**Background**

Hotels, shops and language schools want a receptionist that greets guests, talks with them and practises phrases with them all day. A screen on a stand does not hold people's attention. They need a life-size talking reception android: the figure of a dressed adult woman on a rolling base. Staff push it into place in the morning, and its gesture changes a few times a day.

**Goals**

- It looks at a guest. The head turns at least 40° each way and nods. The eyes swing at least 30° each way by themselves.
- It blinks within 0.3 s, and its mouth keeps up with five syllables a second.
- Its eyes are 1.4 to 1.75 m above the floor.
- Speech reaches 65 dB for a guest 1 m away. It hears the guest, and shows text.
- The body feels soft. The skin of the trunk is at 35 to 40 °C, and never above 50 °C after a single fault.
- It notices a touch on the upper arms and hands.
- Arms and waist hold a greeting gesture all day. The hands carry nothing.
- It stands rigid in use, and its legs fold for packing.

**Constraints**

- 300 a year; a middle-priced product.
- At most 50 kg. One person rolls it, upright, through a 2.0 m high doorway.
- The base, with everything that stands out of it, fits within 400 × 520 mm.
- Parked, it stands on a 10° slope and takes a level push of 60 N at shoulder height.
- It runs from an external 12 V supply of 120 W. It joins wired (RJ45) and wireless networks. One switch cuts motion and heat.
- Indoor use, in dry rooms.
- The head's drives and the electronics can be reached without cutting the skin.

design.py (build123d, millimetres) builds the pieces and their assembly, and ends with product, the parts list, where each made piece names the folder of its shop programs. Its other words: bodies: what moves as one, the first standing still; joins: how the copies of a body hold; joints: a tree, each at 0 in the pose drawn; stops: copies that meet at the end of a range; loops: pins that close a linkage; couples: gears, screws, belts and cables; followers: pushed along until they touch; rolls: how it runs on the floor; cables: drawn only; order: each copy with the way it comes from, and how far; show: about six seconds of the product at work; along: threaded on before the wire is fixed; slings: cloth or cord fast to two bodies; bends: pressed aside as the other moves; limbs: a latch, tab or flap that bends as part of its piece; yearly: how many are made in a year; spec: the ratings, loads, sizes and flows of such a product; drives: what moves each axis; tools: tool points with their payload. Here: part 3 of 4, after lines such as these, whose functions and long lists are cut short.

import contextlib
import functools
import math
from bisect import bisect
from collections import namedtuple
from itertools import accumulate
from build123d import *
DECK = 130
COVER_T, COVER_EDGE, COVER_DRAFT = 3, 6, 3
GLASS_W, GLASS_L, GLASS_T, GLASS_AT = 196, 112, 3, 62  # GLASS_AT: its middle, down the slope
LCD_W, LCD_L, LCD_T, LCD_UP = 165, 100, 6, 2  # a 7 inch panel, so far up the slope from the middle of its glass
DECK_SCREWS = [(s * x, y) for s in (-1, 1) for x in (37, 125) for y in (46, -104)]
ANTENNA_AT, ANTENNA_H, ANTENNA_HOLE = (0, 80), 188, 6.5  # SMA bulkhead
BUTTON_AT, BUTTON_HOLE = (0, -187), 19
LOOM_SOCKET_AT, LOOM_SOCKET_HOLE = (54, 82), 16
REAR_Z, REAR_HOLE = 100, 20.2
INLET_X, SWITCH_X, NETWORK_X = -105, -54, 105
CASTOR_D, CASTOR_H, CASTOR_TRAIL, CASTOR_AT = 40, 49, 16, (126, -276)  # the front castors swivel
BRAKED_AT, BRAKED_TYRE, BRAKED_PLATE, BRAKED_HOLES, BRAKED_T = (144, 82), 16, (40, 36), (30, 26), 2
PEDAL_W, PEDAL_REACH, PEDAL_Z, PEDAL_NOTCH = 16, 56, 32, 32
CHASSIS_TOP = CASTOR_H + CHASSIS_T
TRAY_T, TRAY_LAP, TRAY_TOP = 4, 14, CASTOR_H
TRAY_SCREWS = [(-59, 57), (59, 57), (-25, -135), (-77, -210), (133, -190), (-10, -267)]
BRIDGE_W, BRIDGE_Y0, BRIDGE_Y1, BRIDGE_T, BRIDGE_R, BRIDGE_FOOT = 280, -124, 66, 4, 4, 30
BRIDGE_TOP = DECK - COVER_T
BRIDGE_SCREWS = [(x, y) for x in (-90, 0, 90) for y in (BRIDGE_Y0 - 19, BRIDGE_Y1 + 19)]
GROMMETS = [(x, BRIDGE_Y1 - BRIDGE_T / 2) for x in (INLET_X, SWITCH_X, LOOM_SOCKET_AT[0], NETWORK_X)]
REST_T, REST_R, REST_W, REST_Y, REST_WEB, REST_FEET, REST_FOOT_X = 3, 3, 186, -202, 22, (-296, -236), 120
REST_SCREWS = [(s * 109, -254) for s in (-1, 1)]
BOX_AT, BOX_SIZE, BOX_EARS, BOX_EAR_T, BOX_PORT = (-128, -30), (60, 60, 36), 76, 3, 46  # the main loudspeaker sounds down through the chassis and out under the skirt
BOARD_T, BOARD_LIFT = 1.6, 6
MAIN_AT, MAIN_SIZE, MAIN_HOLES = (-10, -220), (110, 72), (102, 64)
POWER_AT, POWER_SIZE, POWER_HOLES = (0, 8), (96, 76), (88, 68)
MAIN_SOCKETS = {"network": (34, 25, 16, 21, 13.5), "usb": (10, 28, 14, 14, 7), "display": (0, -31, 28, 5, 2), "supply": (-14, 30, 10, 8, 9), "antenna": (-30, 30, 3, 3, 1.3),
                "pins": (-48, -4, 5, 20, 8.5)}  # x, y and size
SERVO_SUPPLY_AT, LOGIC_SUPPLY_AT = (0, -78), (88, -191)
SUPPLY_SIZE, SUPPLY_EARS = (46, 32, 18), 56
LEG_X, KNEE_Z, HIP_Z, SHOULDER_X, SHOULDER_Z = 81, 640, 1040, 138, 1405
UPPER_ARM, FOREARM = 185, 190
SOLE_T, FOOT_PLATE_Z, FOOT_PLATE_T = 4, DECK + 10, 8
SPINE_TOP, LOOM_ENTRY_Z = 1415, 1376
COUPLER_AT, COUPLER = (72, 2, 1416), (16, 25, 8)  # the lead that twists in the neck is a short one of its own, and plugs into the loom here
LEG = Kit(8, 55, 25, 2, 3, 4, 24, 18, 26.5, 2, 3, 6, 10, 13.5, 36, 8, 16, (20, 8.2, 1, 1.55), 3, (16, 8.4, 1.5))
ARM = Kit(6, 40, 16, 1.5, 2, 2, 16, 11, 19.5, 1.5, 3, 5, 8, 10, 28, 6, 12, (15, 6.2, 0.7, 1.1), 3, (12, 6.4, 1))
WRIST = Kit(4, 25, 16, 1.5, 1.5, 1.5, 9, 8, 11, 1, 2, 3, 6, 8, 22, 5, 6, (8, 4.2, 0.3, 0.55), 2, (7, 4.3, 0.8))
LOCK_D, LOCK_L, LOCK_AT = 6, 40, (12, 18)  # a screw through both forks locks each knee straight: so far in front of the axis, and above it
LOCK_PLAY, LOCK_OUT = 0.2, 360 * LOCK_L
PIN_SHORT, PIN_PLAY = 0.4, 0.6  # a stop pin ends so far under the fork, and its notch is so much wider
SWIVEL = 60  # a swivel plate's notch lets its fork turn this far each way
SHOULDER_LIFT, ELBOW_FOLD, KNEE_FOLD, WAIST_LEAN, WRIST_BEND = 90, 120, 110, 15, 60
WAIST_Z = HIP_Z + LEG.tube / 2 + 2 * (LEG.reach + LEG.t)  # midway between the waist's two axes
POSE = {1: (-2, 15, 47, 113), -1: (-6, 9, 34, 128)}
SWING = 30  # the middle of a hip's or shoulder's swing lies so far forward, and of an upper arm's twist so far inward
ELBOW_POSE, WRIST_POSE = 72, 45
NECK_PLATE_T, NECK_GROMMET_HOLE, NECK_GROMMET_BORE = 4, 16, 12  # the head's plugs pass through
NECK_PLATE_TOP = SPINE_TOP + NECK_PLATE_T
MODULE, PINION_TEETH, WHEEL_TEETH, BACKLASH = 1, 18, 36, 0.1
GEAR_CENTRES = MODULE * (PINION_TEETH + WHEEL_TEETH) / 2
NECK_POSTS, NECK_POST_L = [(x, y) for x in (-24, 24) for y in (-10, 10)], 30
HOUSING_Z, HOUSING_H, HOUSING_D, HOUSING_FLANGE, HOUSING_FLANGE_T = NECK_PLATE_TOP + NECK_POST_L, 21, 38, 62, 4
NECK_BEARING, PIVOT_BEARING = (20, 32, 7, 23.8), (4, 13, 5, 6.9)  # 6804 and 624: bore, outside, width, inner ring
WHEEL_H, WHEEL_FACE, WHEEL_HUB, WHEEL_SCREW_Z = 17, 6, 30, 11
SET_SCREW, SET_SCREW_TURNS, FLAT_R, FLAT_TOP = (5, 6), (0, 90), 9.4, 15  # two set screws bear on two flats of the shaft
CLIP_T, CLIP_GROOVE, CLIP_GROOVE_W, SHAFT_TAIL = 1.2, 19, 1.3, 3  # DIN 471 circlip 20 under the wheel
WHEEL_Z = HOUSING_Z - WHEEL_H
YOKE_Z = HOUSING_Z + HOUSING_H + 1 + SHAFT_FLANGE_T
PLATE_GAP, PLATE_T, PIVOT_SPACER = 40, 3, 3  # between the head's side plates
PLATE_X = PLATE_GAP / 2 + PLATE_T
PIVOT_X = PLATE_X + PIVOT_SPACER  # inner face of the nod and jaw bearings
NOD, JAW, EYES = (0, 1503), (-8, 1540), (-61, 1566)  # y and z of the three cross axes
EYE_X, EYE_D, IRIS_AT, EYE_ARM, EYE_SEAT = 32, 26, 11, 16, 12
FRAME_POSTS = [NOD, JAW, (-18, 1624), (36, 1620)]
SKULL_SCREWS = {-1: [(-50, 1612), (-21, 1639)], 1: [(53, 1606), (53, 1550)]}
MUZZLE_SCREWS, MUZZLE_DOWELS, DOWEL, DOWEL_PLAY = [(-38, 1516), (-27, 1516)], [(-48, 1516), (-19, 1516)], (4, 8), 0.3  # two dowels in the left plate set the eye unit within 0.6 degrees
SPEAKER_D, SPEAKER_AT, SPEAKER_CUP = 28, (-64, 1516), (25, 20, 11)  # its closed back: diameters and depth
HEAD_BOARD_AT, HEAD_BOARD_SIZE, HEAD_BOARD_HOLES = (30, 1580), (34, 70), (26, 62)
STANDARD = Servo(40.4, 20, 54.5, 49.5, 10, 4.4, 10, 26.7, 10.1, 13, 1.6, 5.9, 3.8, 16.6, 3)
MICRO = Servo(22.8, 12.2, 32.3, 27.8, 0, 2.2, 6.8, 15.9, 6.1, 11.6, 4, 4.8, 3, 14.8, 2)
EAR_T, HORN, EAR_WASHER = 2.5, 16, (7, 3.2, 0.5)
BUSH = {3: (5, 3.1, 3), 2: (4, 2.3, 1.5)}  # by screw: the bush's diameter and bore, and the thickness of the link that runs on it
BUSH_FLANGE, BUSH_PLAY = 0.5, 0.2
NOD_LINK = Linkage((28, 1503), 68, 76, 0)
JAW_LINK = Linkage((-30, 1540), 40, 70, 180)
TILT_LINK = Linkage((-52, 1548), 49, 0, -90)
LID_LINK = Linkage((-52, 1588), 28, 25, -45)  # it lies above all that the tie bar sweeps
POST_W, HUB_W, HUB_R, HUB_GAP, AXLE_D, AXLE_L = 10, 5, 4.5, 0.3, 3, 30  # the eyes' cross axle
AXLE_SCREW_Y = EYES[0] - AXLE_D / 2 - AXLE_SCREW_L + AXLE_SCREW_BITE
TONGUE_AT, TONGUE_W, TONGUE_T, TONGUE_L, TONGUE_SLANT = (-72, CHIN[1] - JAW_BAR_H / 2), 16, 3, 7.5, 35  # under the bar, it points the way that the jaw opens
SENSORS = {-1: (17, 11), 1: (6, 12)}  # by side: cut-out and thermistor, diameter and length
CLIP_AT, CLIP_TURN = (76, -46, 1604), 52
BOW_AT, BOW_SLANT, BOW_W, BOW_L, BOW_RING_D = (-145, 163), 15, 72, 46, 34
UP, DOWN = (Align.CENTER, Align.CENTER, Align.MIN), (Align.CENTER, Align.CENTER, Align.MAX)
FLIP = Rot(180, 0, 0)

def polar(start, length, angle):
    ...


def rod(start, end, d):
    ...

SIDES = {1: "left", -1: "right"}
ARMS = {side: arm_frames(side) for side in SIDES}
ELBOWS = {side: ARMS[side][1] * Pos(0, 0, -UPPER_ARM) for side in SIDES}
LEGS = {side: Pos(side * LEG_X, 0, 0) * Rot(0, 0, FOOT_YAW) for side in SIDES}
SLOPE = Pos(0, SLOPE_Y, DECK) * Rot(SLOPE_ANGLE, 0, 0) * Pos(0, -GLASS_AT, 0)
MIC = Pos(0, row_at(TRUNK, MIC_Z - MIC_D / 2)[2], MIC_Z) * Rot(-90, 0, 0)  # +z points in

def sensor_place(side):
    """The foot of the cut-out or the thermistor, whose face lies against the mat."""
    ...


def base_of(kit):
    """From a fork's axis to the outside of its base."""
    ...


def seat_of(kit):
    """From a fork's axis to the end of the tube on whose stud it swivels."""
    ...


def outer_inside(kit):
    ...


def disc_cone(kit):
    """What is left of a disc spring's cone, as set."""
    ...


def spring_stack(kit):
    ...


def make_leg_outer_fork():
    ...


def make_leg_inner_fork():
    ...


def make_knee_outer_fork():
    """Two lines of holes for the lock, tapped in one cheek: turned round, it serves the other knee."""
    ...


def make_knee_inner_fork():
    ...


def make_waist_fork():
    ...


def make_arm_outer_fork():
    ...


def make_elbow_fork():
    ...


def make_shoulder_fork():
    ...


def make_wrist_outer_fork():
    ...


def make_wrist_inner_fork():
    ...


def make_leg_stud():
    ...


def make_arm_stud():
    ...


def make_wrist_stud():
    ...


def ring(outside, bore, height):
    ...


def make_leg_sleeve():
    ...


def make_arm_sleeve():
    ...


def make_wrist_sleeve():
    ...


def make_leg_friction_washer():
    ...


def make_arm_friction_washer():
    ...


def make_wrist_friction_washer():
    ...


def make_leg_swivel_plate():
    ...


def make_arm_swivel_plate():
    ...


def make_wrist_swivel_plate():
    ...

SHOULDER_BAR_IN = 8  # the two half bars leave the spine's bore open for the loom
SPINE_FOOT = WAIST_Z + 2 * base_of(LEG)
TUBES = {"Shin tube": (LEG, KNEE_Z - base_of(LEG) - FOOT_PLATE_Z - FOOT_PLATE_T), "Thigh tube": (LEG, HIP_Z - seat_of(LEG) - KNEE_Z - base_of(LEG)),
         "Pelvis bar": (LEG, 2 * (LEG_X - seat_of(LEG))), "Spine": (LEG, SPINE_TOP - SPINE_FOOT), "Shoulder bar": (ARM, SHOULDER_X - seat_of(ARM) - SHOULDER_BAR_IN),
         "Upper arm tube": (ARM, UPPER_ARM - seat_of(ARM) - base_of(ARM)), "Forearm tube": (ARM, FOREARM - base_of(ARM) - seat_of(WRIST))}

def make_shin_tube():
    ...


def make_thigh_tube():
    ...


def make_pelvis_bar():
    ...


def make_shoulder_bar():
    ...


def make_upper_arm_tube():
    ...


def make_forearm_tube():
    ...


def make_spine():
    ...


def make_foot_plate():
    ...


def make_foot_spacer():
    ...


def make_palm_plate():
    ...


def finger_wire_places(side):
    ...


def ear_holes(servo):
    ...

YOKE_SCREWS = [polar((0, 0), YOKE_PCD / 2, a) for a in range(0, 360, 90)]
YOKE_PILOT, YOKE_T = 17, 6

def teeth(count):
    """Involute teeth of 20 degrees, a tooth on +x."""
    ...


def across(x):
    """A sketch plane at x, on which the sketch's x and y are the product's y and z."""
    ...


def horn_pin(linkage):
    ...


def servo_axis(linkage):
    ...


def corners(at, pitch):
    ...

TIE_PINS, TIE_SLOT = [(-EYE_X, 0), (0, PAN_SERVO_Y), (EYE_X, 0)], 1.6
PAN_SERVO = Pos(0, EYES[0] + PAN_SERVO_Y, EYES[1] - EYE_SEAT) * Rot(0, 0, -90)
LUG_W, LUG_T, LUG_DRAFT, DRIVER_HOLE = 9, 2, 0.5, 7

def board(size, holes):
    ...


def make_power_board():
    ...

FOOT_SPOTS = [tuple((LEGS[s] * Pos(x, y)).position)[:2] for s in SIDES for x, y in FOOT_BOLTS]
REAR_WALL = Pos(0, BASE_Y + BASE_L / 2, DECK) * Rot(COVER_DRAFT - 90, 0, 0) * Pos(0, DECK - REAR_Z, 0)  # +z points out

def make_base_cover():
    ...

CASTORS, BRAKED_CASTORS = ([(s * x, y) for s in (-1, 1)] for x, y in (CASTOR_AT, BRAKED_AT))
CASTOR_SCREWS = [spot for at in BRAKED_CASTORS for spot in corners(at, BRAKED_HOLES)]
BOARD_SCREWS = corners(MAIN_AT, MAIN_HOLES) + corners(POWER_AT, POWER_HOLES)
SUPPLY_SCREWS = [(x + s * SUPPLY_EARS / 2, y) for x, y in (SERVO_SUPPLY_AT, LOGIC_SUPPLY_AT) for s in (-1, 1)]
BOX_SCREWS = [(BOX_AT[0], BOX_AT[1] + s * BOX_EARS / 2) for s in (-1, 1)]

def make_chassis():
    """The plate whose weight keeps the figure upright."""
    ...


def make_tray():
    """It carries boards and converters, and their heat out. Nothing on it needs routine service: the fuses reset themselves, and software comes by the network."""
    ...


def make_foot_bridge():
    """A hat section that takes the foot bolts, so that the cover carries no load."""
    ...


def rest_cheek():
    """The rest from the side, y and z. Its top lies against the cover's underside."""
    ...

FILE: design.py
def make_display_rest():
    """It stands on the chassis and bears the cover's front: its cheeks lie under the margins of the display's glass, and its web under the deck behind it."""
    outer = REST_R + REST_T
    with BuildPart() as rest:
        with BuildSketch(Plane.XY.offset(CHASSIS_TOP)):
            with Locations((0, REST_Y - 100)):
                RectangleRounded(REST_W, 200, outer)
                RectangleRounded(REST_W - 2 * REST_T, 200 - 2 * REST_T, REST_R, mode=Mode.SUBTRACT)
        extrude(amount=DECK - CHASSIS_TOP)
        with BuildSketch(across(0)):
            Polygon(*rest_cheek(), align=None)
        extrude(amount=REST_W, both=True, mode=Mode.INTERSECT)
        with BuildSketch(Plane.XZ.offset(-REST_FEET[1])):
            with Locations((REST_W / 2 + REST_R, CHASSIS_TOP + outer)):
                Circle(outer)
                Circle(REST_R, mode=Mode.SUBTRACT)
                Rectangle(outer, outer, align=(Align.MAX, Align.MAX), mode=Mode.INTERSECT)
            with Locations((REST_FOOT_X, CHASSIS_TOP)):
                Rectangle(REST_FOOT_X - REST_W / 2 - REST_R, REST_T, align=(Align.MAX, Align.MIN))
            mirror(about=Plane.YZ)
        extrude(amount=REST_FEET[1] - REST_FEET[0])
        with Locations(*[(*at, CHASSIS_TOP + REST_T) for at in REST_SCREWS]):
            Hole(4.5, REST_T)
    return rest.part


# ---------------------------------------------------------------- Bought parts
HEADS = {"ISO7380": {4: (7.6, 2.2), 6: (10.5, 3.3), 8: (14, 4.4)}, "ISO4762": {3: (5.5, 3), 4: (7, 4), 8: (13, 8)}, "ISO7045": {2: (4, 1.6), 3: (5.6, 2.4)}, "TAPPING": {2.2: (4.2, 1.8), 2.9: (5.6, 2.4)}}
LOCK_NUT = {4: (7, 3.2, 5), 6: (10, 5.2, 7), 8: (13, 5.5, 8)}  # across flats, hexagon's height, whole height


def screw(standard, d, length):
    head, high = HEADS[standard][d]
    with BuildPart() as part:
        Cylinder(d / 2, length, align=DOWN)
        chamfer(part.edges().sort_by(Axis.Z)[0], (0.38 if standard == "TAPPING" else 0.08) * d)
        Cylinder(head / 2, high, align=UP)
        fillet(part.edges().sort_by(Axis.Z)[-1], high * {"ISO7380": 0.85, "ISO4762": 0.1}.get(standard, 0.55))
        with BuildSketch(Plane.XY.offset(high)):
            if standard in ("ISO7380", "ISO4762"):
                RegularPolygon(0.35 * d, 6, major_radius=False)
            else:
                Rectangle(0.9 * d, 0.2 * d)
                Rectangle(0.2 * d, 0.9 * d)
        extrude(amount=-0.55 * high, mode=Mode.SUBTRACT)
    return part.part


def pin(d, length, align=UP):
    with BuildPart() as part:
        Cylinder(d / 2, length, align=align)
        chamfer(part.edges().filter_by(GeomType.CIRCLE), 0.1 * d)
    return part.part


def lock_nut(d):
    flats, hexagon, high = LOCK_NUT[d]
    with BuildPart() as nut:
        with BuildSketch():
            RegularPolygon(flats / 2, 6, major_radius=False)
        extrude(amount=hexagon)
        Cylinder(0.45 * flats, high, align=UP)
        Hole(d / 2)
    return nut.part


def disc_springs(kit):
    """Two packs of nested discs, rim to rim."""
    outside, bore = kit.spring[0] / 2, kit.spring[1] / 2
    cone, high = disc_cone(kit), spring_stack(kit)
    with BuildPart() as stack:
        with BuildSketch(Plane.XZ):
            Polygon((bore, 0), (bore + 0.3, 0), (outside, cone), (outside, high - cone), (bore + 0.3, high), (bore, high), (bore, high / 2 + cone), (outside - 0.3, high / 2), (bore, high / 2 - cone), align=None)
        revolve(axis=Axis.Z)
    return stack.part


def disc_pack(kit):
    """One pack of nested discs, standing on its rim."""
    stack = disc_springs(kit)
    with BuildPart() as pack:
        with Locations((0, 0, -spring_stack(kit) / 2)):
            add(stack)
        split(bisect_by=Plane.XY)
    return pack.part


def make_circlip():
    inner, lug, back, gap = CLIP_GROOVE / 2, 4, 2.6, 3.6
    eyes = [(s * (gap + lug) / 2, -math.sqrt((inner + lug / 2) ** 2 - ((gap + lug) / 2) ** 2)) for s in SIDES]
    with BuildPart() as clip:
        with BuildSketch():
            with Locations((0, 0.2 * back)):
                Circle(inner + 0.8 * back)
            Rectangle(gap + 2 * lug, inner + lug, align=(Align.CENTER, Align.MAX))
            Circle(inner + lug, mode=Mode.INTERSECT)
            Circle(inner, mode=Mode.SUBTRACT)
            Rectangle(gap, 2 * inner, align=(Align.CENTER, Align.MAX), mode=Mode.SUBTRACT)
            with Locations(*eyes):
                Circle(1, mode=Mode.SUBTRACT)
        extrude(amount=CLIP_T)
    return clip.part


def bearing_ring(bearing, outer):
    bore, outside, width, inner = bearing
    return ring(outside, inner + 0.5, width) if outer else ring(inner, bore, width)


def standoff(length, stud_l=0):
    """M4, 7 across flats, tapped 10 deep; with stud_l its lower end is a stud."""
    with BuildPart() as part:
        with BuildSketch():
            RegularPolygon(3.5, 6, major_radius=False)
        extrude(amount=length)
        with Locations((0, 0, length)):
            Hole(2, 10)
        if stud_l:
            Cylinder(2, stud_l, align=DOWN)
        else:
            Cylinder(2, 10, align=UP, mode=Mode.SUBTRACT)
    return part.part


def servo_lead(servo):
    """Where the lead leaves the case."""
    return Vector(servo.end, 0, 4 - servo.down)


def servo_case(servo):
    mid = servo.end - servo.length / 2
    with BuildPart() as case:
        with BuildSketch(Plane.XY.offset(-servo.down)):
            with Locations((mid, 0)):
                RectangleRounded(servo.length, servo.width, 1)
        extrude(amount=servo.down + servo.up)
        with BuildSketch():
            with Locations((mid, 0)):
                RectangleRounded(servo.ears, servo.width, 1.5)
            with Locations(*ear_holes(servo)):
                Circle(servo.hole / 2, mode=Mode.SUBTRACT)
        extrude(amount=EAR_T)
        with BuildSketch(Plane.XY.offset(servo.up)):
            Circle(servo.collar / 2)
            with Locations((-servo.collar * 0.6, 0)):
                Circle(servo.collar * 0.3)
        extrude(amount=servo.collar_h)
        with Locations((0, 0, servo.up + servo.collar_h)):
            Hole(servo.spline / 2 + 0.05, 4)
        with Locations(servo_lead(servo)):
            Box(1, 5, 2.5, align=(Align.MAX, Align.CENTER, Align.CENTER), mode=Mode.SUBTRACT)
    return case.part


def servo_output(servo):
    top = servo.up + servo.collar_h + servo.spline_h
    with BuildPart() as output:
        with Locations((0, 0, top)):
            Cylinder(servo.spline / 2, servo.spline_h + 3.9, align=DOWN)
            Hole(servo.screw / 2, servo.spline_h + 2)
    return output.part


def servo_horn(servo):
    """A metal arm on the spline, with its screw, and a tapped hole for the link."""
    low = servo.up + servo.collar_h + 0.5
    with BuildPart() as horn:
        with BuildSketch(Plane.XY.offset(servo.horn)):
            SlotCenterPoint((HORN / 2, 0), (HORN, 0), 2 * servo.screw + 1.5)
            with Locations((HORN, 0)):
                Circle(servo.screw / 2, mode=Mode.SUBTRACT)
        extrude(amount=-(servo.screw * 1.25))
        with Locations((0, 0, low)):
            Cylinder(servo.spline / 2 + 1.8, servo.horn - low, align=UP)
            Cylinder(servo.screw * 0.9, servo.horn - low + servo.screw * 0.4, align=UP)
            Cylinder(servo.spline / 2, servo.spline_h - 0.5, align=UP, mode=Mode.SUBTRACT)
    return horn.part


PINION_LOW, PINION_H = STANDARD.up + STANDARD.collar_h + 0.5, 7.3


def make_servo_pinion():
    outline = teeth(PINION_TEETH)
    with BuildPart() as pinion:
        extrude(outline, amount=PINION_H, dir=(0, 0, 1))
        Cylinder(STANDARD.spline / 2, STANDARD.spline_h - 0.5, align=UP, mode=Mode.SUBTRACT)
        Hole(1.6)
    return pinion.part


def make_speaker():
    front, rear, depth = SPEAKER_CUP
    with BuildPart() as speaker:
        with BuildSketch(Plane.XZ):
            Polygon((0, -1.2), (5, -2), (12, -0.6), (12, 0), (SPEAKER_D / 2, 0), (SPEAKER_D / 2, -3), (front / 2, -3), (rear / 2, -depth), (0, -depth), align=None)
        revolve(axis=Axis.Z)
    return speaker.part


def make_box_speaker():
    """Its cone faces down."""
    with BuildPart() as speaker:
        with BuildSketch():
            RectangleRounded(*BOX_SIZE[:2], 6)
        extrude(amount=BOX_SIZE[2])
        with BuildSketch():
            SlotCenterToCenter(BOX_EARS, 12, rotation=90)
            with GridLocations(1, BOX_EARS, 1, 2):
                Circle(2.25, mode=Mode.SUBTRACT)
        extrude(amount=BOX_EAR_T)
        Cone(BOX_PORT / 2, BOX_PORT / 5, 7, align=UP, mode=Mode.SUBTRACT)
    return speaker.part


def make_thermostat():
    d, length = SENSORS[-1]
    with BuildPart() as thermostat:
        Cylinder(d / 2 - 1, length - 3, align=UP)
        with Locations((0, 0, length)):
            Cylinder(d / 2, 3, align=DOWN)
    return thermostat.part


def make_castor_stem():
    with BuildPart() as stem:
        Cylinder(4, 15, align=UP)  # M8
        chamfer(stem.edges().sort_by(Axis.Z)[-1], 1)
        with BuildSketch():
            RegularPolygon(6.4, 6, major_radius=False)
        extrude(amount=-3)
        Cylinder(4, 21, align=DOWN)
    return stem.part


CASTOR_AXLE = Pos(CASTOR_TRAIL, 0, CASTOR_D / 2 - CASTOR_H) * Rot(90, 0, 0)


def make_castor_hood():
    with BuildPart() as hood:
        with BuildSketch(Plane(CASTOR_AXLE)):
            Circle(CASTOR_D / 2 + 3)
            Rectangle(120, 120, rotation=35, align=(Align.CENTER, Align.MAX), mode=Mode.SUBTRACT)
        extrude(amount=19.5, both=True)
        with Locations((0, 0, -3.2)):
            Cylinder(7, 20, align=DOWN)
        with Locations(CASTOR_AXLE):
            Cylinder(12, 14)
            with Locations((0, 0, -13.5), (0, 0, 13.5)):
                Cylinder(CASTOR_D / 2 + 1, 13, mode=Mode.SUBTRACT)
            Hole(3.05)
        Cylinder(4.05, 21.2, align=DOWN, mode=Mode.SUBTRACT)
    return hood.part


def make_castor_wheels():
    with BuildPart() as wheels:
        with Locations((0, 0, -13.6), (0, 0, 13.6)):
            Cylinder(CASTOR_D / 2, 12.8)
        fillet(wheels.edges().filter_by(GeomType.CIRCLE), 2.5)
        Cylinder(3, 20)
    return wheels.part


BRAKED_AXLE = Pos(0, 0, CASTOR_D / 2 - CASTOR_H) * Rot(0, 90, 0)


def make_braked_castor_bracket():
    """A pressed steel fork; its pedal latches a shoe on the tyre, and is drawn released."""
    inside, axle, pedal = BRAKED_TYRE / 2 + 0.5, BRAKED_AXLE.position.Z, PEDAL_Z - CASTOR_H
    with BuildPart() as bracket:
        with BuildSketch():
            RectangleRounded(*BRAKED_PLATE, 5)
            with GridLocations(*BRAKED_HOLES, 2, 2):
                Circle(2.25, mode=Mode.SUBTRACT)
        extrude(amount=-BRAKED_T)
        with BuildSketch(across(inside)):
            Polygon((-11, 0), (-7, axle), (7, axle), (27, pedal - 2), (27, pedal + 4), (11, pedal + 7), (11, 0), align=None)
            with Locations((0, axle)):
                Circle(7)
        extrude(amount=BRAKED_T, dir=(1, 0, 0))
        mirror(about=Plane.YZ)
        with Locations(BRAKED_AXLE):
            Cylinder(3, 2 * (inside + BRAKED_T + 1))
        with BuildSketch(Plane.XY.offset(pedal)):
            with Locations((0, CASTOR_D / 2)):
                Rectangle(2 * inside, 7, align=(Align.CENTER, Align.MIN))
                RectangleRounded(PEDAL_W, PEDAL_REACH - CASTOR_D / 2, 4, align=(Align.CENTER, Align.MIN))
        extrude(amount=3)
    return bracket.part


def make_braked_castor_wheel():
    with BuildPart() as wheel:
        Cylinder(CASTOR_D / 2, BRAKED_TYRE)
        fillet(wheel.edges().filter_by(GeomType.CIRCLE), 2.5)
        Hole(3.05)
    return wheel.part


def make_main_board():
    blank = board(MAIN_SIZE, MAIN_HOLES)
    with BuildPart() as module:
        add(blank)
        # processor, two DDR2, flash, radio, card slot and sockets
        for x, y, *size in ((0, 0, 19, 19, 1.4), (-22, 8, 9, 13, 1.1), (-22, -8, 9, 13, 1.1), (24, -4, 12, 20, 1.1), (-38, 16, 12, 12, 1.8), (46, -8, 15, 14, 1.9), *MAIN_SOCKETS.values()):
            with Locations((x, y, BOARD_T)):
                Box(*size, align=UP)
    return module.part


def make_converter():
    with BuildPart() as converter:
        Box(*SUPPLY_SIZE, align=UP)
        with Locations((0, 0, SUPPLY_SIZE[2])):
            with GridLocations(5, 1, 8, 1):
                Box(2.5, SUPPLY_SIZE[1], 3, align=DOWN, mode=Mode.SUBTRACT)
        with BuildSketch():
            SlotCenterToCenter(SUPPLY_EARS, 12)
            with GridLocations(SUPPLY_EARS, 1, 2, 1):
                Circle(2.25, mode=Mode.SUBTRACT)
        extrude(amount=2)
    return converter.part


def make_display_glass():
    with BuildPart() as glass:
        with BuildSketch():
            RectangleRounded(GLASS_W, GLASS_L, 2)
        extrude(amount=GLASS_T)
    return glass.part


def make_display_panel():
    with BuildPart() as panel:
        with Locations((0, LCD_UP)):
            Box(LCD_W, LCD_L, LCD_T, align=DOWN)
    return panel.part


def panel_part(d, flange, front, back, bore=0):
    """A socket or switch in a round hole of the cover, its flange on z = 0."""
    with BuildPart() as part:
        Cylinder(flange / 2, front, align=UP)
        fillet(part.edges().sort_by(Axis.Z)[-1], min(front / 2, 1))
        Cylinder(d / 2, back, align=DOWN)
        if bore:
            with Locations((0, 0, front)):
                Hole(bore / 2, 10)
    return part.part


def make_drive_switch():
    body = panel_part(20, 23, 2, 20)
    with BuildPart() as switch:
        add(body)
        with BuildSketch(Plane.YZ):  # the rocker, switched on
            Polygon((-8, 1), (8, 1), (8, 2.6), (0, 3.4), (-8, 6), align=None)
        extrude(amount=5.5, both=True)
    return switch.part


def grommet(hole, bore, panel):
    with BuildPart() as rubber:
        Cylinder(hole / 2, panel)
        for side, lip in ((1, 2.5), (-1, 0.8)):
            with Locations((0, 0, side * (panel / 2 + 1))):
                Cylinder(hole / 2 + lip, 2)
        Hole(bore / 2)
    return rubber.part


def make_spine_grommet():
    """It lies to the tube's curve; its axis is y."""
    outside, inside = LEG.tube, LEG.tube - 2 * LEG.wall
    layers = [ring(d, bore, 60) & rod((0, 0, 30), (0, 30, 30), NECK_GROMMET_HOLE + lip) for d, bore, lip in ((outside + 4, outside, 5), (outside, inside, 0), (inside, inside - 2.5, 1.6))]
    with BuildPart() as rubber:
        with Locations((0, 0, -30)):
            add(layers)
        with Locations(Rot(90, 0, 0)):
            Hole(NECK_GROMMET_BORE / 2)
    return rubber.part


def make_loom_coupler():
    with BuildPart() as coupler:
        Box(*COUPLER, align=UP)
        fillet(coupler.edges().filter_by(Axis.Y), 1)
    return coupler.part


def panel_nut(d):
    with BuildPart() as nut:
        with BuildSketch():
            RegularPolygon(d / 2 + 1.5, 6, major_radius=False)
            Circle(d / 2, mode=Mode.SUBTRACT)
        extrude(amount=3)
    return nut.part


def make_antenna():
    with BuildPart() as antenna:
        with BuildSketch(Plane.XZ):  # its SMA stud passes through the deck
            Polygon((0, -10), (3.175, -10), (3.175, 0), (6.5, 0), (6.5, 24), (5.5, 26), (5.5, 30), (6.5, 32), (6.5, 105), (3.5, 150), (3, ANTENNA_H - 2), (1.5, ANTENNA_H), (0, ANTENNA_H), align=None)
        revolve(axis=Axis.Z)
    return antenna.part


def make_loom_plug():
    with BuildPart() as plug:
        with BuildSketch(Plane.XZ):
            Polygon((0, -8), (6, -8), (6, 0), (9.5, 0), (9.5, 10), (8, 11), (8, 26), (5, 38), (0, 38), align=None)
        revolve(axis=Axis.Z)
    return plug.part


# ---------------------------------------------------------------- Where each copy goes, in the order of assembly
PLACES, BODIES, ORDER = {}, {"base": []}, [[]]
JOINS, JOINTS, STOPS, LOOPS, DRIVES, SLINGS = [], [], [], [], [], []
X, Y, Z = Vector(1, 0, 0), Vector(0, 1, 0), Vector(0, 0, 1)
HERE = Location()


def numbers(vector):
    return [round(v, 5) for v in Vector(vector)]


def heading(place, way=Z):
    return (place * Pos(way)).position - place.position

def step(names, way, travel):
    """way: where the copies come from, or the word for how they are made in place."""
    how = {"in_place": way} if isinstance(way, str) else {"from": numbers(Vector(way).normalized()), "travel": travel}
    ORDER[-1].append({"put": names, **how} if ORDER[-1] else {"put": names})


def put_unit(parts, way, travel=60):
    """Copies (piece, body, place) that go in together."""
    names = []
    for piece, body, place in parts:
        PLACES.setdefault(piece, []).append(place)
        names.append(f"{piece}-{len(PLACES[piece])}")
        BODIES.setdefault(body, []).append(names[-1])
    step(names, way, travel)
    return names


def put(piece, body, place, way=None, travel=40, **joins):
    """One copy, which comes from its own +z unless way is given; joins: weld=[copies], glue=[copies] and so on."""
    name, = put_unit([(piece, body, place)], heading(place) if way is None else way, travel)
    JOINS.extend([name, other, how] for how, others in joins.items() for other in others)
    return name


@contextlib.contextmanager
def group(name, way, travel=80):
    ORDER.append([])
    yield
    steps, first = ORDER.pop(), not ORDER[-1]
    ORDER[-1].append({"group": name, "steps": steps})
    step(["@" + name], way, travel)
    if first:
        ORDER[-1][-1] = {"put": ["@" + name]}


def hinge(name, on, moves, at, axis, span=None, **words):
    JOINTS.append({"name": name, "type": "hinge", "on": on, "moves": moves, "at": numbers(at), "axis": numbers(axis), **({"range": list(span)} if span else {}), **words})


def posed(name, on, moves, at, axis, span, holds, stop, **words):
    """A joint that is set by hand, held by friction and stopped at both ends."""
    hinge(name, on, moves, at, axis, span, holds_by=holds, **words)
    STOPS.extend({"joint": name, "at": end, "between": stop} for end in span)


KITS = {LEG: "Leg", ARM: "Arm", WRIST: "Wrist"}


def springs(kit, body, place, pack=None):
    """A stack of disc springs, or the single pack that is named; gives the place of what bears on it."""
    put(pack or f"{KITS[kit]} disc spring", body, place)
    return place * Pos(0, 0, spring_stack(kit) / (2 if pack else 1))


def inner_fork_at(outer, fold):
    return outer * Rot(180 + fold, 0, 0)


def cross_bolt(kit, outer, fold, outer_body, inner_body, pack=None):
    """Sleeve, friction washers, springs, bolt and nut through two forks; gives a friction washer.
    The forks are bent a little open, so sleeve and washers slip in; a tapered slave pin lines them up, and the bolt pushes it out and draws the cheeks in.
    With pack, the two packs of springs go under head and nut, one each: their rims press the cheeks, and the washers rub further out."""
    size, axis, half = KITS[kit], outer * Rot(0, 90, 0), outer_inside(kit) / 2
    free = heading(outer * Rot(fold / 2, 0, 0), -Y)
    put(f"{size} sleeve", inner_body, axis * Pos(0, 0, -kit.inside / 2), free)
    washers = [put(f"{size} friction washer", outer_body, axis * Pos(0, 0, z), free) for z in (-half, half - kit.washer)]
    put(f"{size} bolt", outer_body, springs(kit, outer_body, axis * Pos(0, 0, half + kit.t), pack), travel=kit.length + 10)
    far_cheek = axis * FLIP * Pos(0, 0, half + kit.t)
    put(f"{size} lock nut", outer_body, springs(kit, outer_body, far_cheek, pack) if pack else far_cheek)
    return washers[0]


def pinned_stud(kit, body, fork_place, turn, tube):
    """The stud under a fork, its stop pin so far from the middle of the notch; gives stud and pin."""
    place = fork_place * Rot(0, 0, turn) * Pos(0, 0, base_of(kit) + kit.plate) * FLIP
    name = put(f"{KITS[kit]} stud", body, place, weld=[tube])
    return name, put(f"{KITS[kit]} stop pin", body, place * Pos(0, -kit.pin_r, kit.plate - PIN_SHORT - kit.pin_l), press=[name])


def swivel(kit, piece, place, fork_body, stud_body):
    """A fork with its plate goes on a stud, then thrust washer, springs and nut; gives fork and plate. The fork turns under the washer's PTFE face, so it doesn't drag the nut,
    which is set by torque and fixed with threadlocker."""
    with group(f"{piece.lower()} {len(PLACES.get(piece, [])) + 1}", heading(place, -Z), 40):
        name = put(piece, fork_body, place)
        plate = put(f"{KITS[kit]} swivel plate", fork_body, place * Pos(0, 0, base_of(kit)), solder=[name])  # silver brazed by torch
    floor = place * Pos(0, 0, kit.reach) * FLIP
    put(f"{KITS[kit]} thrust washer", stud_body, floor)
    put(f"{KITS[kit]} lock nut", stud_body, springs(kit, stud_body, floor * Pos(0, 0, kit.thrust[2])))
    return name, plate


def swivelled(name, on, moves, at, axis, span, plate, stud_and_pin, **words):
    posed(name, on, moves, at, axis, span, [plate, stud_and_pin[0]], [plate, stud_and_pin[1]], **words)


def ball_fork_at(centre, side):
    """The outer fork of a hip or shoulder: its base faces the middle, and the limb folds downward."""
    return centre * Location(Plane((0, 0, 0), x_dir=(0, side, 0), z_dir=(-side, 0, 0)))


# ---- Base. The cover's leads are threaded through the bridge's grommets as it goes on, and hang out through the chassis's windows. The tray goes in last, from below:
# every lead that comes to it has over 200 to spare, so all are plugged in the open while it stands 150 off, and it comes out again the same way.
MAIN_BOARD, POWER_BOARD = (Pos(*at, TRAY_TOP + BOARD_LIFT) for at in (MAIN_AT, POWER_AT))
with group("base", Z):
    put("Chassis", "base", Pos(0, 0, CASTOR_H))
    TYRES = []
    for k, at in enumerate(CASTORS, 1):
        place = Pos(*at, CASTOR_H) * Rot(0, 0, 90)
        *_, wheels = put_unit([("Castor stem", "base", place), ("Castor hood", f"castor {k}", place), ("Castor wheels", f"wheel {k}", place * CASTOR_AXLE)], -Z)
        hinge(f"castor {k} swivel", "base", f"castor {k}", place.position, Z)
        hinge(f"castor {k} wheel", f"castor {k}", f"wheel {k}", (place * CASTOR_AXLE).position, X)
        TYRES.append([f"castor {k} wheel", wheels])
    for k, at in enumerate(BRAKED_CASTORS, len(CASTORS) + 1):
        place = Pos(*at, CASTOR_H)
        _, wheel = put_unit([("Braked castor bracket", "base", place), ("Braked castor wheel", f"wheel {k}", place * BRAKED_AXLE)], -Z)
        hinge(f"castor {k} wheel", "base", f"wheel {k}", (place * BRAKED_AXLE).position, X)
        TYRES.append([f"castor {k} wheel", wheel])
    for at in CASTOR_SCREWS:
        put("Screw M4x10", "base", Pos(*at, CASTOR_H - BRAKED_T) * FLIP, travel=60)
    put("Box loudspeaker", "base", Pos(*BOX_AT, CHASSIS_TOP))
    for at in BOX_SCREWS:
        put("Screw M4x10", "base", Pos(*at, CHASSIS_TOP + BOX_EAR_T))
    put("Display rest", "base", HERE)
    for at in REST_SCREWS:
        put("Screw M8x16", "base", Pos(*at, CHASSIS_TOP + REST_T), travel=80)
    put("Foot bridge", "base", HERE, travel=80)
    for at in GROMMETS:
        put("Grommet", "base", Pos(*at, REAR_Z) * Rot(90, 0, 0), travel=12)
    for at in BRIDGE_SCREWS:
        put("Screw M8x16", "base", Pos(*at, CHASSIS_TOP + BRIDGE_T), travel=80)
    with group("cover", Z, 130):
        cover = put("Base cover", "base", HERE)
        glass, _ = put_unit([("Display glass", "base", SLOPE), ("Display panel", "base", SLOPE)], heading(SLOPE))
        JOINS.append([glass, cover, "glue"])  # double-sided tape
        for piece, nut, place in (("Antenna", "Antenna nut", Pos(*ANTENNA_AT, DECK)), ("Talk button", "Button nut", Pos(*BUTTON_AT, DECK)), ("Loom socket", "Loom socket nut", Pos(*LOOM_SOCKET_AT, DECK)),
                                  ("Power inlet", "Panel nut", REAR_WALL * Pos(INLET_X, 0)), ("Drive switch", "Panel nut", REAR_WALL * Pos(SWITCH_X, 0)), ("Network socket", "Panel nut", REAR_WALL * Pos(NETWORK_X, 0))):
            put(piece, "base", place)
            put(nut, "base", place * Pos(0, 0, -COVER_T) * FLIP)
    for at in DECK_SCREWS:
        put("Screw M4x8", "base", Pos(*at, DECK))
    with group("tray", -Z):
        put("Tray", "base", Pos(0, 0, TRAY_TOP - TRAY_T))
        for at in BOARD_SCREWS:
            put("Board spacer", "base", Pos(*at, TRAY_TOP))
        put("Main board", "base", MAIN_BOARD)
        put("Power board", "base", POWER_BOARD)
        for at in BOARD_SCREWS:
            put("Screw M3x12", "base", Pos(*at, TRAY_TOP + BOARD_LIFT + BOARD_T))
        put("Servo converter", "base", Pos(*SERVO_SUPPLY_AT, TRAY_TOP))
        put("Logic converter", "base", Pos(*LOGIC_SUPPLY_AT, TRAY_TOP))
        for at in SUPPLY_SCREWS:
            put("Screw M4x6", "base", Pos(*at, TRAY_TOP + 2))
    for at in TRAY_SCREWS:
        put("Screw M4x10", "base", Pos(*at, TRAY_TOP - TRAY_T) * FLIP)
    for at in FOOT_SPOTS:
        put("Foot spacer", "base", Pos(*at, BRIDGE_TOP))

# ---- Skeleton and flesh
HIPS = {side: ball_fork_at(Pos(side * LEG_X, 0, HIP_Z), side) for side in SIDES}
SHOULDERS = {side: ball_fork_at(ARMS[side][0], side) for side in SIDES}
WAIST_LOW, WAIST_HIGH = Pos(0, 0, WAIST_Z - base_of(LEG)) * FLIP, Pos(0, 0, WAIST_Z + base_of(LEG)) * Rot(0, 0, 90)
ARMS_AWAY = {f"{SIDES[side]} {joint}": turn for side in SIDES for joint, turn in (("shoulder out", 45), ("arm twist", -40))}

with group("figure", Z, 120):
    with group("pelvis frame", Z):
        bar = put("Pelvis bar", "pelvis", Pos(-TUBES["Pelvis bar"][1] / 2, 0, HIP_Z) * Rot(0, 90, 0))
        hip_studs = {side: pinned_stud(LEG, "pelvis", HIPS[side], side * SWING, bar) for side in SIDES}
        waist_low = put("Leg outer fork", "pelvis", WAIST_LOW, Z, weld=[bar])
    with group("waist cross", Z):
        cross_low = put("Waist fork", "waist", inner_fork_at(WAIST_LOW, 0))
        cross_high = put("Waist fork", "waist", inner_fork_at(WAIST_HIGH, 0), Z, weld=[cross_low])
    washer = cross_bolt(LEG, WAIST_LOW, 0, "pelvis", "waist", "Waist disc spring")
    posed("waist bow", "pelvis", "waist", WAIST_LOW.position, X, (-WAIST_LEAN, WAIST_LEAN), [washer, cross_low], [waist_low, cross_low], flexes="Pelvis skin-1")
    with group("spine frame", Z):
        spine = put("Spine", "chest", Pos(0, 0, SPINE_FOOT))
        waist_high = put("Leg outer fork", "chest", WAIST_HIGH, -Z, weld=[spine])
        shoulder_studs = {}
        for side in SIDES:
            half_bar = put("Shoulder bar", "chest", Pos(side * SHOULDER_BAR_IN, 0, SHOULDER_Z) * Rot(0, side * 90, 0), weld=[spine])
            shoulder_studs[side] = pinned_stud(ARM, "chest", SHOULDERS[side], side * (SWING - POSE[side][0]), half_bar)
        put("Neck plate", "chest", Pos(0, 0, SPINE_TOP), weld=[spine])
    put("Spine grommet", "chest", Pos(0, 0, LOOM_ENTRY_Z), Y, 15)
    washer = cross_bolt(LEG, WAIST_HIGH, 0, "chest", "waist", "Waist disc spring")
    posed("waist lean", "waist", "chest", WAIST_HIGH.position, Y, (-WAIST_LEAN, WAIST_LEAN), [washer, cross_high], [waist_high, cross_high], flexes="Pelvis skin-1")

    # Each leg gets its flesh by itself, before it is bolted to the pelvis.
    leg_skins = []
    for side, name in SIDES.items():
        # Each hip also has its bolt to swing outward and its stud to twist. With both feet bolted down these two can't move, and are not listed
        thigh, hip, knee, lock = f"{name} thigh", HIPS[side], Pos(side * LEG_X, 0, KNEE_Z), f"{name} knee lock"
        _, plate = swivel(LEG, "Leg outer fork", hip, thigh, "pelvis")
        if side > 0:
            swivelled("hips", thigh, "pelvis", hip.position, X, (SWING - SWIVEL, SWING + SWIVEL), plate, hip_studs[side], flexes="Pelvis skin-1")
        else:  # the right hip and knee have the same friction and stops, and follow the left
            LOOPS.append({"between": [thigh, "pelvis"], "at": numbers(hip.position), "axis": numbers(X)})
        with group(f"{name} leg", -Z):
            with group(f"{thigh} frame", Z):
                thigh_tube = put("Thigh tube", thigh, knee * Pos(0, 0, base_of(LEG)))
                knee_fork = put("Knee outer fork", thigh, knee * Rot(0, 0, 90 - 90 * side), -Z, weld=[thigh_tube])
                pinned_stud(LEG, thigh, inner_fork_at(hip, 90), 0, thigh_tube)
            with group(f"{name} shin frame", -Z):
                plate = put("Foot plate", "base", LEGS[side] * Pos(0, 0, FOOT_PLATE_Z))
                shin_tube = put("Shin tube", "base", LEGS[side] * Pos(0, 0, FOOT_PLATE_Z + FOOT_PLATE_T), weld=[plate])
                shin_fork = put("Knee inner fork", "base", inner_fork_at(knee, 0), Z, weld=[shin_tube])
            washer = cross_bolt(LEG, knee, 0, thigh, "base")
            head = knee * Pos(-side * (outer_inside(LEG) / 2 + LEG.t), -LOCK_AT[0], LOCK_AT[1]) * Rot(0, -side * 90, 0)
            put("Knee lock", lock, head, travel=50)
            JOINTS.append({"name": lock, "type": "screw", "on": thigh, "moves": lock, "at": numbers(head.position), "axis": numbers(heading(head)), "pitch": 1, "range": [0, LOCK_OUT], "comes_out": True})
            cores = [put("Shin core", "base", LEGS[side], -Y, 150, glue=[shin_tube]), put("Thigh core", thigh, LEGS[side], -Y, 150, glue=[thigh_tube])]
            pad = put(f"{name.title()} knee pad", thigh, LEGS[side], "wound", glue=cores[1:])
            wrap = put(f"{name.title()} knee wrap", thigh, LEGS[side], "wound", glue=[*cores, pad])
            SLINGS.append([wrap, "base", thigh])
            leg_skins.append(put(f"{name.title()} leg skin", thigh, LEGS[side], "poured", overmould=[*cores, wrap]))
            swivel(LEG, "Leg inner fork", inner_fork_at(hip, 90), thigh, thigh)
        cross_bolt(LEG, hip, 90, thigh, thigh)
        if side > 0:
            # The knees stay locked in use. For packing the robot is laid down, both locks are screwed out, and it folds, the hips first.
            posed("knees", "base", thigh, knee.position, -X, (0, KNEE_FOLD), [washer, shin_fork], [knee_fork, shin_fork], flexes=leg_skins[-1],
                  after={"left knee lock": LOCK_OUT, "right knee lock": LOCK_OUT, "hips": 80})
        else:
            hinge("right knee", "base", thigh, knee.position, -X, holds_by=[washer, shin_fork], flexes=leg_skins[-1])

    put("Pelvis core", "pelvis", HERE, -Y, 200, glue=[bar])
    put("Waist core", "waist", HERE, -Y, 200, glue=[cross_low])
    chest_core = put("Chest core", "chest", HERE, -Y, 200, glue=[spine])
    for piece, side in (("Thermostat", -1), ("Thermistor", 1)):
        put(piece, "chest", sensor_place(side), glue=[chest_core])
    put("Heating mat", "chest", HERE, -Y, 200, glue=[chest_core])
    pelvis_skin = put("Pelvis skin", "pelvis", HERE, -Z, 1100, weld=leg_skins)
    chest_skin = put("Chest skin", "chest", HERE, "poured", overmould=[chest_core, pelvis_skin])
    put("Loom coupler", "chest", Pos(*COUPLER_AT), glue=[chest_core])  # on a self-adhesive pad

    # Each arm gets its flesh by itself too.
    for side, name in SIDES.items():
        forward, out, twist, wrist_twist = POSE[side]
        _, upper, fore, wrist, hand = ARMS[side]
        shoulder, elbow, knuckle = SHOULDERS[side], ELBOWS[side], inner_fork_at(SHOULDERS[side], 90 - out)
        outer, inner, upper_arm, forearm, cuff, palm = (f"{name} {part}" for part in ("shoulder", "shoulder knuckle", "upper arm", "forearm", "wrist", "hand"))
        clear = lambda joint: {"after": {other: turn for other, turn in ARMS_AWAY.items() if other != f"{name} {joint}"}}
        shoulder_fork, plate = swivel(ARM, "Arm outer fork", shoulder, outer, "chest")
        swivelled(f"{name} shoulder forward", "chest", outer, shoulder.position, -X, (SWING - SWIVEL - forward, SWING + SWIVEL - forward), plate, shoulder_studs[side], **clear("shoulder forward"))
        with group(f"{name} arm", side * X):
            with group(f"{upper_arm} frame", Z):
                upper_tube = put("Upper arm tube", upper_arm, elbow * Pos(0, 0, base_of(ARM)))
                elbow_fork = put("Arm outer fork", upper_arm, elbow, heading(elbow, -Z), weld=[upper_tube])
                twist_stud = pinned_stud(ARM, upper_arm, knuckle, side * (twist - SWING), upper_tube)
            with group(forearm, heading(fore, -Z)):
                with group(f"{forearm} frame", Z):
                    fore_tube = put("Forearm tube", forearm, fore * Pos(0, 0, seat_of(WRIST) - FOREARM))
                    fore_fork = put("Elbow fork", forearm, inner_fork_at(elbow, ELBOW_POSE), heading(fore), weld=[fore_tube])
                    wrist_stud = pinned_stud(WRIST, forearm, wrist, side * (wrist_twist - 90), fore_tube)
                wrist_fork, wrist_plate = swivel(WRIST, "Wrist outer fork", wrist, cuff, forearm)
                with group(f"{palm} frame", heading(hand, -Z), 40):
                    palm_plate = put("Palm plate", palm, hand)
                    hand_fork = put("Wrist inner fork", palm, inner_fork_at(wrist, WRIST_POSE), heading(hand), weld=[palm_plate])
                    for place in finger_wire_places(side):
                        put("Finger wire", palm, hand * place, heading(hand, Y), solder=[palm_plate])  # silver brazed by torch
                wrist_washer = cross_bolt(WRIST, wrist, WRIST_POSE, cuff, palm)
            elbow_washer = cross_bolt(ARM, elbow, ELBOW_POSE, upper_arm, forearm)
            put("Touch pad", palm, hand, heading(hand, -Y), 5, glue=[palm_plate])
            cores = [put("Upper arm core", upper_arm, elbow, heading(elbow, X), 80, glue=[upper_tube]), put("Forearm core", forearm, fore, heading(fore, X), 80, glue=[fore_tube])]
            put("Touch band", upper_arm, elbow, "wound", glue=cores[:1])
            wrap = put("Elbow wrap", upper_arm, elbow, "wound", glue=cores)
            arm_skin = put(f"{name.title()} arm skin", upper_arm, elbow, "poured", overmould=[*cores, wrap])
            palm_wrap = put("Palm wrap", palm, hand, "wound", glue=[palm_plate])
            wrist_wrap = put("Wrist wrap", cuff, hand, "wound", glue=[cores[1], palm_wrap])
            SLINGS.extend(([wrap, upper_arm, forearm], [wrist_wrap, palm, forearm]))
            hand_skin = put(f"{name.title()} hand", forearm, hand, "poured", overmould=[palm_plate, palm_wrap, wrist_wrap, cores[1], arm_skin])
            knuckle_fork, plate = swivel(ARM, "Shoulder fork", knuckle, inner, upper_arm)
        posed(f"{name} shoulder out", outer, inner, shoulder.position, heading(shoulder, -X), (-out, SHOULDER_LIFT - out), [cross_bolt(ARM, shoulder, 90 - out, outer, inner), knuckle_fork], [shoulder_fork, knuckle_fork], **clear("shoulder out"))
        SLINGS.append([put(f"{name.title()} shoulder skin", "chest", ARMS[side][0], side * X, 120, weld=[arm_skin, chest_skin]), "chest", upper_arm])
        swivelled(f"{name} arm twist", inner, upper_arm, shoulder.position, side * heading(knuckle), (SWING - SWIVEL - twist, SWING + SWIVEL - twist), plate, twist_stud, **clear("arm twist"))
        posed(f"{name} elbow", upper_arm, forearm, elbow.position, heading(elbow, X), (-ELBOW_POSE, ELBOW_FOLD - ELBOW_POSE), [elbow_washer, fore_fork], [elbow_fork, fore_fork], flexes=arm_skin, **clear("elbow"))
        swivelled(f"{name} wrist twist", forearm, cuff, wrist.position, -side * heading(wrist), (90 - SWIVEL - wrist_twist, 90 + SWIVEL - wrist_twist), wrist_plate, wrist_stud, flexes=hand_skin, **clear("wrist twist"))
        posed(f"{name} wrist bend", cuff, palm, wrist.position, heading(wrist, X), (-WRIST_BEND - WRIST_POSE, WRIST_BEND - WRIST_POSE), [wrist_washer, hand_fork], [wrist_fork, hand_fork], flexes=hand_skin, **clear("wrist bend"))
        with group(f"{name} shoe", -Z):
            shoe = put("Shoe", "base", LEGS[side])
            bow_at = LEGS[side] * Pos(0, *BOW_AT) * Rot(BOW_SLANT, 0, 0)
            bow, _ = put_unit([("Shoe bow", "base", bow_at * Pos(0, 0, 3)), ("Bow ring", "base", bow_at * Pos(0, 0, 3.2))], Z)
            JOINS.append([bow, shoe, "sew"])
for at in FOOT_SPOTS:  # with threadlocker, while the figure lies on the bench and the base stands on its edge
    put("Screw M8x25", "base", Pos(*at, BRIDGE_TOP - BRIDGE_T) * FLIP, travel=110)
put("Loom plug", "base", Pos(*LOOM_SOCKET_AT, DECK + 3))


# ---- Neck turn: the servo's pinion drives a wheel on the hollow shaft, 2 to 1
def screw_down(servo, body, case, piece):
    for at in ear_holes(servo):
        seat = case * Pos(*at, EAR_T)
        if servo is STANDARD:
            put("Ear washer", body, seat)
            seat *= Pos(0, 0, EAR_WASHER[2])
        put(piece, body, seat)


NECK_SERVO = Pos(0, GEAR_CENTRES, NECK_PLATE_TOP)
put("Neck grommet", "chest", Pos(0, 0, SPINE_TOP + NECK_PLATE_T / 2), travel=12)
neck_servo = put_unit([("Standard servo case", "chest", NECK_SERVO), ("Standard servo output", "neck pinion", NECK_SERVO)], Z)
screw_down(STANDARD, "chest", NECK_SERVO, "Screw M3x6")
pinion = put("Servo pinion", "neck pinion", NECK_SERVO * Pos(0, 0, PINION_LOW), press=[neck_servo[1]])  # it slides on the spline, and the screw holds it
put("Screw M3x8", "neck pinion", NECK_SERVO * Pos(0, 0, PINION_LOW + PINION_H))
for at in NECK_POSTS:
    put("Neck standoff", "chest", Pos(*at, NECK_PLATE_TOP))
with group("neck bearing", Z):
    housing = put("Neck housing", "chest", Pos(0, 0, HOUSING_Z))
    for z, way in ((HOUSING_Z, -Z), (HOUSING_Z + HOUSING_H - NECK_BEARING[2], Z)):
        outer_ring, _ = put_unit([("Neck bearing outer ring", "chest", Pos(0, 0, z)), ("Neck bearing inner ring", "neck", Pos(0, 0, z))], way)
        JOINS.append([outer_ring, housing, "press"])
        if z == HOUSING_Z:
            put("Neck spacer", "neck", Pos(0, 0, z + NECK_BEARING[2]))
    put("Neck shaft", "neck", Pos(0, 0, WHEEL_Z), travel=60)
    wheel = put("Neck wheel", "neck", Pos(0, 0, WHEEL_Z), -Z)
    put("Neck circlip", "neck", Pos(0, 0, WHEEL_Z - CLIP_T), -Z)
    for turn in SET_SCREW_TURNS:  # with threadlocker
        put("Set screw", "neck", Rot(0, 0, turn) * Pos(0, -FLAT_R - SET_SCREW[1], WHEEL_Z + WHEEL_SCREW_Z) * Rot(90, 0, 0))
for at in NECK_POSTS:
    put("Screw M4x10", "chest", Pos(*at, HOUSING_Z + HOUSING_FLANGE_T))
put("Neck yoke", "neck", HERE)
for at in YOKE_SCREWS:
    put("Screw M3x10", "neck", Pos(*at, YOKE_Z + YOKE_T))
hinge("neck turn", "chest", "neck", (0, 0, YOKE_Z), Z, (-45, 45))
hinge("neck pinion", "chest", "neck pinion", NECK_SERVO.position, Z)
DRIVES.append({"joint": "neck turn", "by": neck_servo, "rated": 1.25, "peak": 3.8, "speed": 60})
neck_skin = put("Neck skin", "chest", HERE, travel=110, glue=[chest_core])  # with double-sided tape under its pads, which peels
put("Microphone", "chest", MIC, -Y, glue=[neck_skin])


# ---- Head
def facing(x, at, side, turn=0):
    """A place on a cross axis at x, with +z toward that side and +x turned from the product's +y toward +z."""
    return Location(Plane((x, *at), x_dir=(0, *polar((0, 0), 1, turn)), z_dir=(side, 0, 0)))


SERVOS = {STANDARD: "Standard servo", MICRO: "Micro servo"}
# name: its servo, linkage, x of the ears, the side that the output faces, the body of the lever
CRANKS = {"nod": (STANDARD, NOD_LINK, PLATE_GAP / 2, -1, "neck"), "jaw": (STANDARD, JAW_LINK, -PLATE_X, -1, "jaw"),
          "tilt": (MICRO, TILT_LINK, PLATE_X, 1, "eye cradle"), "lid": (MICRO, LID_LINK, PLATE_GAP / 2, -1, "eyelids")}
EAR_SCREW, HORN_SCREW, LEVER_SCREW = {3: "Screw M3x6", 2: "Screw M2x6"}, {3: "Screw M3x8", 2: "Screw M2x5"}, {3: "Tapping screw 2.9x9.5", 2: "Tapping screw 2.2x6.5"}
SERVO_PLACES = {"turn": (STANDARD, NECK_SERVO)}
BUSHES = {3: "Large pivot bush", 2: "Small pivot bush"}


def fit_servo(name, servo, body, case, horn, ear_screw):
    size = SERVOS[servo]
    parts = put_unit([(f"{size} case", body, case), (f"{size} output", f"{name} horn", horn)], heading(case))
    screw_down(servo, body, case, ear_screw)
    put(f"{size} horn", f"{name} horn", horn, travel=10, press=[parts[1]])  # it slides on the spline, and its own screw holds it
    hinge(f"{name} horn", body, f"{name} horn", case.position, heading(case))
    SERVO_PLACES[name] = servo, case
    return parts


def fit_pivot(size, body, face, piece):
    put(BUSHES[size], body, face, travel=12)
    put(piece, body, face * Pos(0, 0, BUSH[size][2] + BUSH_PLAY + BUSH_FLANGE), travel=15)


def fit_crank(name):
    """A servo in a side plate, with its horn."""
    servo, linkage, x, side, _ = CRANKS[name]
    return fit_servo(name, servo, "head", facing(x, servo_axis(linkage), side, -90), facing(x, servo_axis(linkage), side, linkage.horn), EAR_SCREW[servo.screw])


def link_end(name, on_horn):
    """The link with the bush and screw at its first end, or those at its other end."""
    servo, linkage, x, side, lever = CRANKS[name]
    face = x + side * servo.horn
    if on_horn:
        put(f"{name.title()} link", f"{name} link", facing(face + side * BUSH_PLAY / 2, linkage.pin, side, linkage.slant), travel=10)
        fit_pivot(servo.screw, f"{name} horn", facing(face, horn_pin(linkage), side), HORN_SCREW[servo.screw])
        hinge(f"{name} link", f"{name} horn", f"{name} link", (face, *horn_pin(linkage)), X)
    else:
        fit_pivot(servo.screw, lever, facing(face, linkage.pin, side), LEVER_SCREW[servo.screw])
        LOOPS.append({"between": [f"{name} link", lever], "at": [face, *linkage.pin], "axis": numbers(X)})


def fit_bearings(at, carrier, body):
    for side in SIDES:
        put("Pivot spacer", "head", facing(side * PLATE_X, at, side))
        outer_ring, _ = put_unit([("Pivot bearing outer ring", body, facing(side * PIVOT_X, at, side)), ("Pivot bearing inner ring", "head", facing(side * PIVOT_X, at, side))], side * X)
        JOINS.append([outer_ring, carrier, "glue"])
        put("Screw M4x16", "head", facing(side * (PIVOT_X + PIVOT_BEARING[2]), at, side))


HEAD_BOARD = facing(-PLATE_X - BOARD_LIFT, HEAD_BOARD_AT, -1, 180)
EYE_PLACES = {side: Pos(side * EYE_X, *EYES) for side in SIDES}
hinge("neck nod", "neck", "head", (0, *NOD), X, (-15, 15))
with group("head frame", Z):
    left_plate = put("Left head plate", "head", facing(PLATE_GAP / 2, (0, 0), 1))
    for at in MUZZLE_DOWELS:
        put("Muzzle dowel", "head", facing(PLATE_X, at, -1), press=[left_plate])
    nod_servo, lid_servo, tilt_servo = fit_crank("nod"), fit_crank("lid"), fit_crank("tilt")
    link_end("nod", True)
    with group("eye unit", -X):
        muzzle = put("Muzzle", "head", HERE)
        put("Loudspeaker", "head", Pos(0, *SPEAKER_AT) * Rot(90, 0, 0), Y, 50, glue=[muzzle])
        put("Eye cradle", "eye cradle", HERE, Y)
        put("Eyelids", "eyelids", HERE)
        put("Eye axle", "head", facing(-AXLE_L / 2, EYES, 1), travel=70)
        put(LEVER_SCREW[2], "head", Pos(0, AXLE_SCREW_Y, EYES[1]) * Rot(90, 0, 0))
        for side, name in SIDES.items():
            with group(f"{name} eye", Y, 60):
                ball = put("Eyeball", f"{name} eye", EYE_PLACES[side])
                put("Iris", f"{name} eye", EYE_PLACES[side] * Rot(90, 0, 0), glue=[ball])
            fit_pivot(3, f"{name} eye", EYE_PLACES[side] * Pos(0, 0, BUSH_PLAY / 2 - EYE_SEAT) * FLIP, LEVER_SCREW[3])
        pan_servo = fit_servo("pan", MICRO, "eye cradle", PAN_SERVO, PAN_SERVO * Rot(0, 0, 180), LEVER_SCREW[2])
        TIE_BAR = Pos(0, EYES[0] + EYE_ARM, EYES[1] - EYE_SEAT + MICRO.horn)
        put("Tie bar", "tie bar", TIE_BAR * Pos(0, 0, BUSH_PLAY / 2))
        for at, body, piece in zip(TIE_PINS, ("right eye", "pan horn", "left eye"), (LEVER_SCREW[2], HORN_SCREW[2], LEVER_SCREW[2])):
            fit_pivot(2, body, TIE_BAR * Pos(*at), piece)
    for at in MUZZLE_SCREWS:
        put(LEVER_SCREW[3], "head", facing(PLATE_X, at, 1))
    link_end("lid", True)
    link_end("lid", False)
    for at in FRAME_POSTS:
        put("Frame standoff", "head", facing(PLATE_GAP / 2, at, -1))
    put("Right head plate", "head", facing(-PLATE_X, (0, 0), 1), -X)
    for side in SIDES:
        for at in FRAME_POSTS[2:]:
            put("Screw M4x10", "head", facing(side * PLATE_X, at, side))
    for at in MUZZLE_SCREWS:
        put(LEVER_SCREW[3], "head", facing(-PLATE_X, at, -1))
    jaw_servo = fit_crank("jaw")
    fit_bearings(JAW, put("Jaw", "jaw", HERE, -Z, 70), "jaw")
    for name in ("jaw", "tilt"):
        link_end(name, True)
        link_end(name, False)
    for at in corners(HEAD_BOARD_AT, HEAD_BOARD_HOLES):
        put("Board spacer", "head", facing(-PLATE_X, at, -1))
    put("Head board", "head", HEAD_BOARD)
    for at in corners(HEAD_BOARD_AT, HEAD_BOARD_HOLES):
        put("Screw M3x12", "head", facing(-PLATE_X - BOARD_LIFT - BOARD_T, at, -1))
fit_bearings(NOD, "Neck yoke-1", "neck")
link_end("nod", False)
hinge("jaw", "head", "jaw", (0, *JAW), X, (0, 10))
hinge("eye tilt", "head", "eye cradle", (0, *EYES), X, (-30, 30))
hinge("eyelids", "head", "eyelids", (0, *EYES), X, (0, 45))
hinge("eye pan", "eye cradle", "left eye", EYE_PLACES[1].position, Z, (-35, 35))
hinge("right eye pan", "eye cradle", "right eye", EYE_PLACES[-1].position, Z)
right_pin, servo_pin, left_pin = (numbers((TIE_BAR * Pos(*at)).position) for at in TIE_PINS)
hinge("tie bar", "right eye", "tie bar", right_pin, Z)
LOOPS += [{"between": ["tie bar", "left eye"], "at": left_pin, "axis": numbers(Z)}, {"between": ["tie bar", "pan horn"], "at": servo_pin, "axis": numbers(Z), "type": "slot", "along": numbers(Y)}]
# Peak: the servo's stall torque through its lever, at the worst place in the range; rated: a third of that
DRIVES += [{"joint": "neck nod", "by": nod_servo, "rated": 1.1, "peak": 3.3, "speed": 45}, {"joint": "jaw", "by": jaw_servo, "rated": 0.9, "peak": 2.7, "speed": 260},
           {"joint": "eye tilt", "by": tilt_servo, "rated": 0.04, "peak": 0.12, "speed": 200}, {"joint": "eye pan", "by": pan_servo, "rated": 0.06, "peak": 0.18, "speed": 200},
           {"joint": "eyelids", "by": lid_servo, "rated": 0.06, "peak": 0.19, "speed": 400}]

front_skull = put("Front skull", "head", HERE, -Y, 120)  # pushed home on the muzzle's peg while its screws are tightened
rear_skull = put("Rear skull", "head", HERE, Y, 120)
for half in (-1, 1):
    for side in SIDES:
        for at in SKULL_SCREWS[half]:
            put("Screw M3x6", "head", facing(side * (PLATE_X + LUG_T), at, side), travel=50)
with group("face", -Y, 120):
    chin_plate = put("Chin plate", "head", HERE)
    face = put("Face skin", "head", HERE, "poured", overmould=[chin_plate], snap=[front_skull])  # it peels off again, and bares the skull's screws
ORDER[-1][-1] = {"put": ["@face"], "path": [[0, *polar((0, 0), TONGUE_L + 1, TONGUE_SLANT - 90)], [0, -120, 0]]}  # the chin goes on first, from below
for name in SIDES.values():
    put(f"{name.title()} eyelashes", "head", HERE, -Y, glue=[face])

# ---- Clothes
dress, *pipings = put_unit([(piece, "chest", HERE) for piece in ("Dress", "Collar piping", "Placket piping", "Left sleeve piping", "Right sleeve piping")], -Y, 300)
JOINS.extend([trim, dress, "sew"] for trim in pipings)
wig, _ = put_unit([("Wig", "head", HERE), ("Hair clip", "head", Pos(*CLIP_AT) * Rot(0, 0, CLIP_TURN) * Rot(90, 0, 0) * Rot(-18, 0, 0) * Rot(0, 0, 72))], Z, 240)
JOINS.append([wig, rear_skull, "glue"])  # self-adhesive hook-and-loop strips, so it comes off


def copies(piece, shape):
    return [place * shape for place in PLACES[piece]]


if __name__ == "__main__":
    assembly = Compound(children=[
        *copies("Chassis", make_chassis()),  # Chassis
        *copies("Tray", make_tray()),  # Tray
        *copies("Foot bridge", make_foot_bridge()),  # Foot bridge
        *copies("Display rest", make_display_rest()),  # Display rest
        *copies("Base cover", make_base_cover()),  # Base cover
        *copies("Power board", make_power_board()),  # Power board
        *copies("Foot spacer", make_foot_spacer()),  # Foot spacer
        *copies("Foot plate", make_foot_plate()),  # Foot plate
        *copies("Shin tube", make_shin_tube()),  # Shin tube
        *copies("Thigh tube", make_thigh_tube()),  # Thigh tube
        *copies("Pelvis bar", make_pelvis_bar()),  # Pelvis bar
        *copies("Spine", make_spine()),  # Spine
        *copies("Shoulder bar", make_shoulder_bar()),  # Shoulder bar
        *copies("Upper arm tube", make_upper_arm_tube()),  # Upper arm tube
        *copies("Forearm tube", make_forearm_tube()),  # Forearm tube
        *copies("Leg outer fork", make_leg_outer_fork()),  # Leg outer fork
        *copies("Leg inner fork", make_leg_inner_fork()),  # Leg inner fork
        *copies("Knee outer fork", make_knee_outer_fork()),  # Knee outer fork
        *copies("Knee inner fork", make_knee_inner_fork()),  # Knee inner fork
        *copies("Waist fork", make_waist_fork()),  # Waist fork
        *copies("Arm outer fork", make_arm_outer_fork()),  # Arm outer fork
        *copies("Shoulder fork", make_shoulder_fork()),  # Shoulder fork
        *copies("Elbow fork", make_elbow_fork()),  # Elbow fork
        *copies("Wrist outer fork", make_wrist_outer_fork()),  # Wrist outer fork
        *copies("Wrist inner fork", make_wrist_inner_fork()),  # Wrist inner fork
        *copies("Leg stud", make_leg_stud()),  # Leg stud
        *copies("Arm stud", make_arm_stud()),  # Arm stud
        *copies("Wrist stud", make_wrist_stud()),  # Wrist stud
        *copies("Leg sleeve", make_leg_sleeve()),  # Leg sleeve
        *copies("Arm sleeve", make_arm_sleeve()),  # Arm sleeve
        *copies("Wrist sleeve", make_wrist_sleeve()),  # Wrist sleeve
        *copies("Leg friction washer", make_leg_friction_washer()),  # Leg friction washer
        *copies("Arm friction washer", make_arm_friction_washer()),  # Arm friction washer
        *copies("Wrist friction washer", make_wrist_friction_washer()),  # Wrist friction washer
        *copies("Leg swivel plate", make_leg_swivel_plate()),  # Leg swivel plate
        *copies("Arm swivel plate", make_arm_swivel_plate()),  # Arm swivel plate
        *copies("Wrist swivel plate", make_wrist_swivel_plate()),  # Wrist swivel plate

        *copies("Palm plate", make_palm_plate()),  # Palm plate
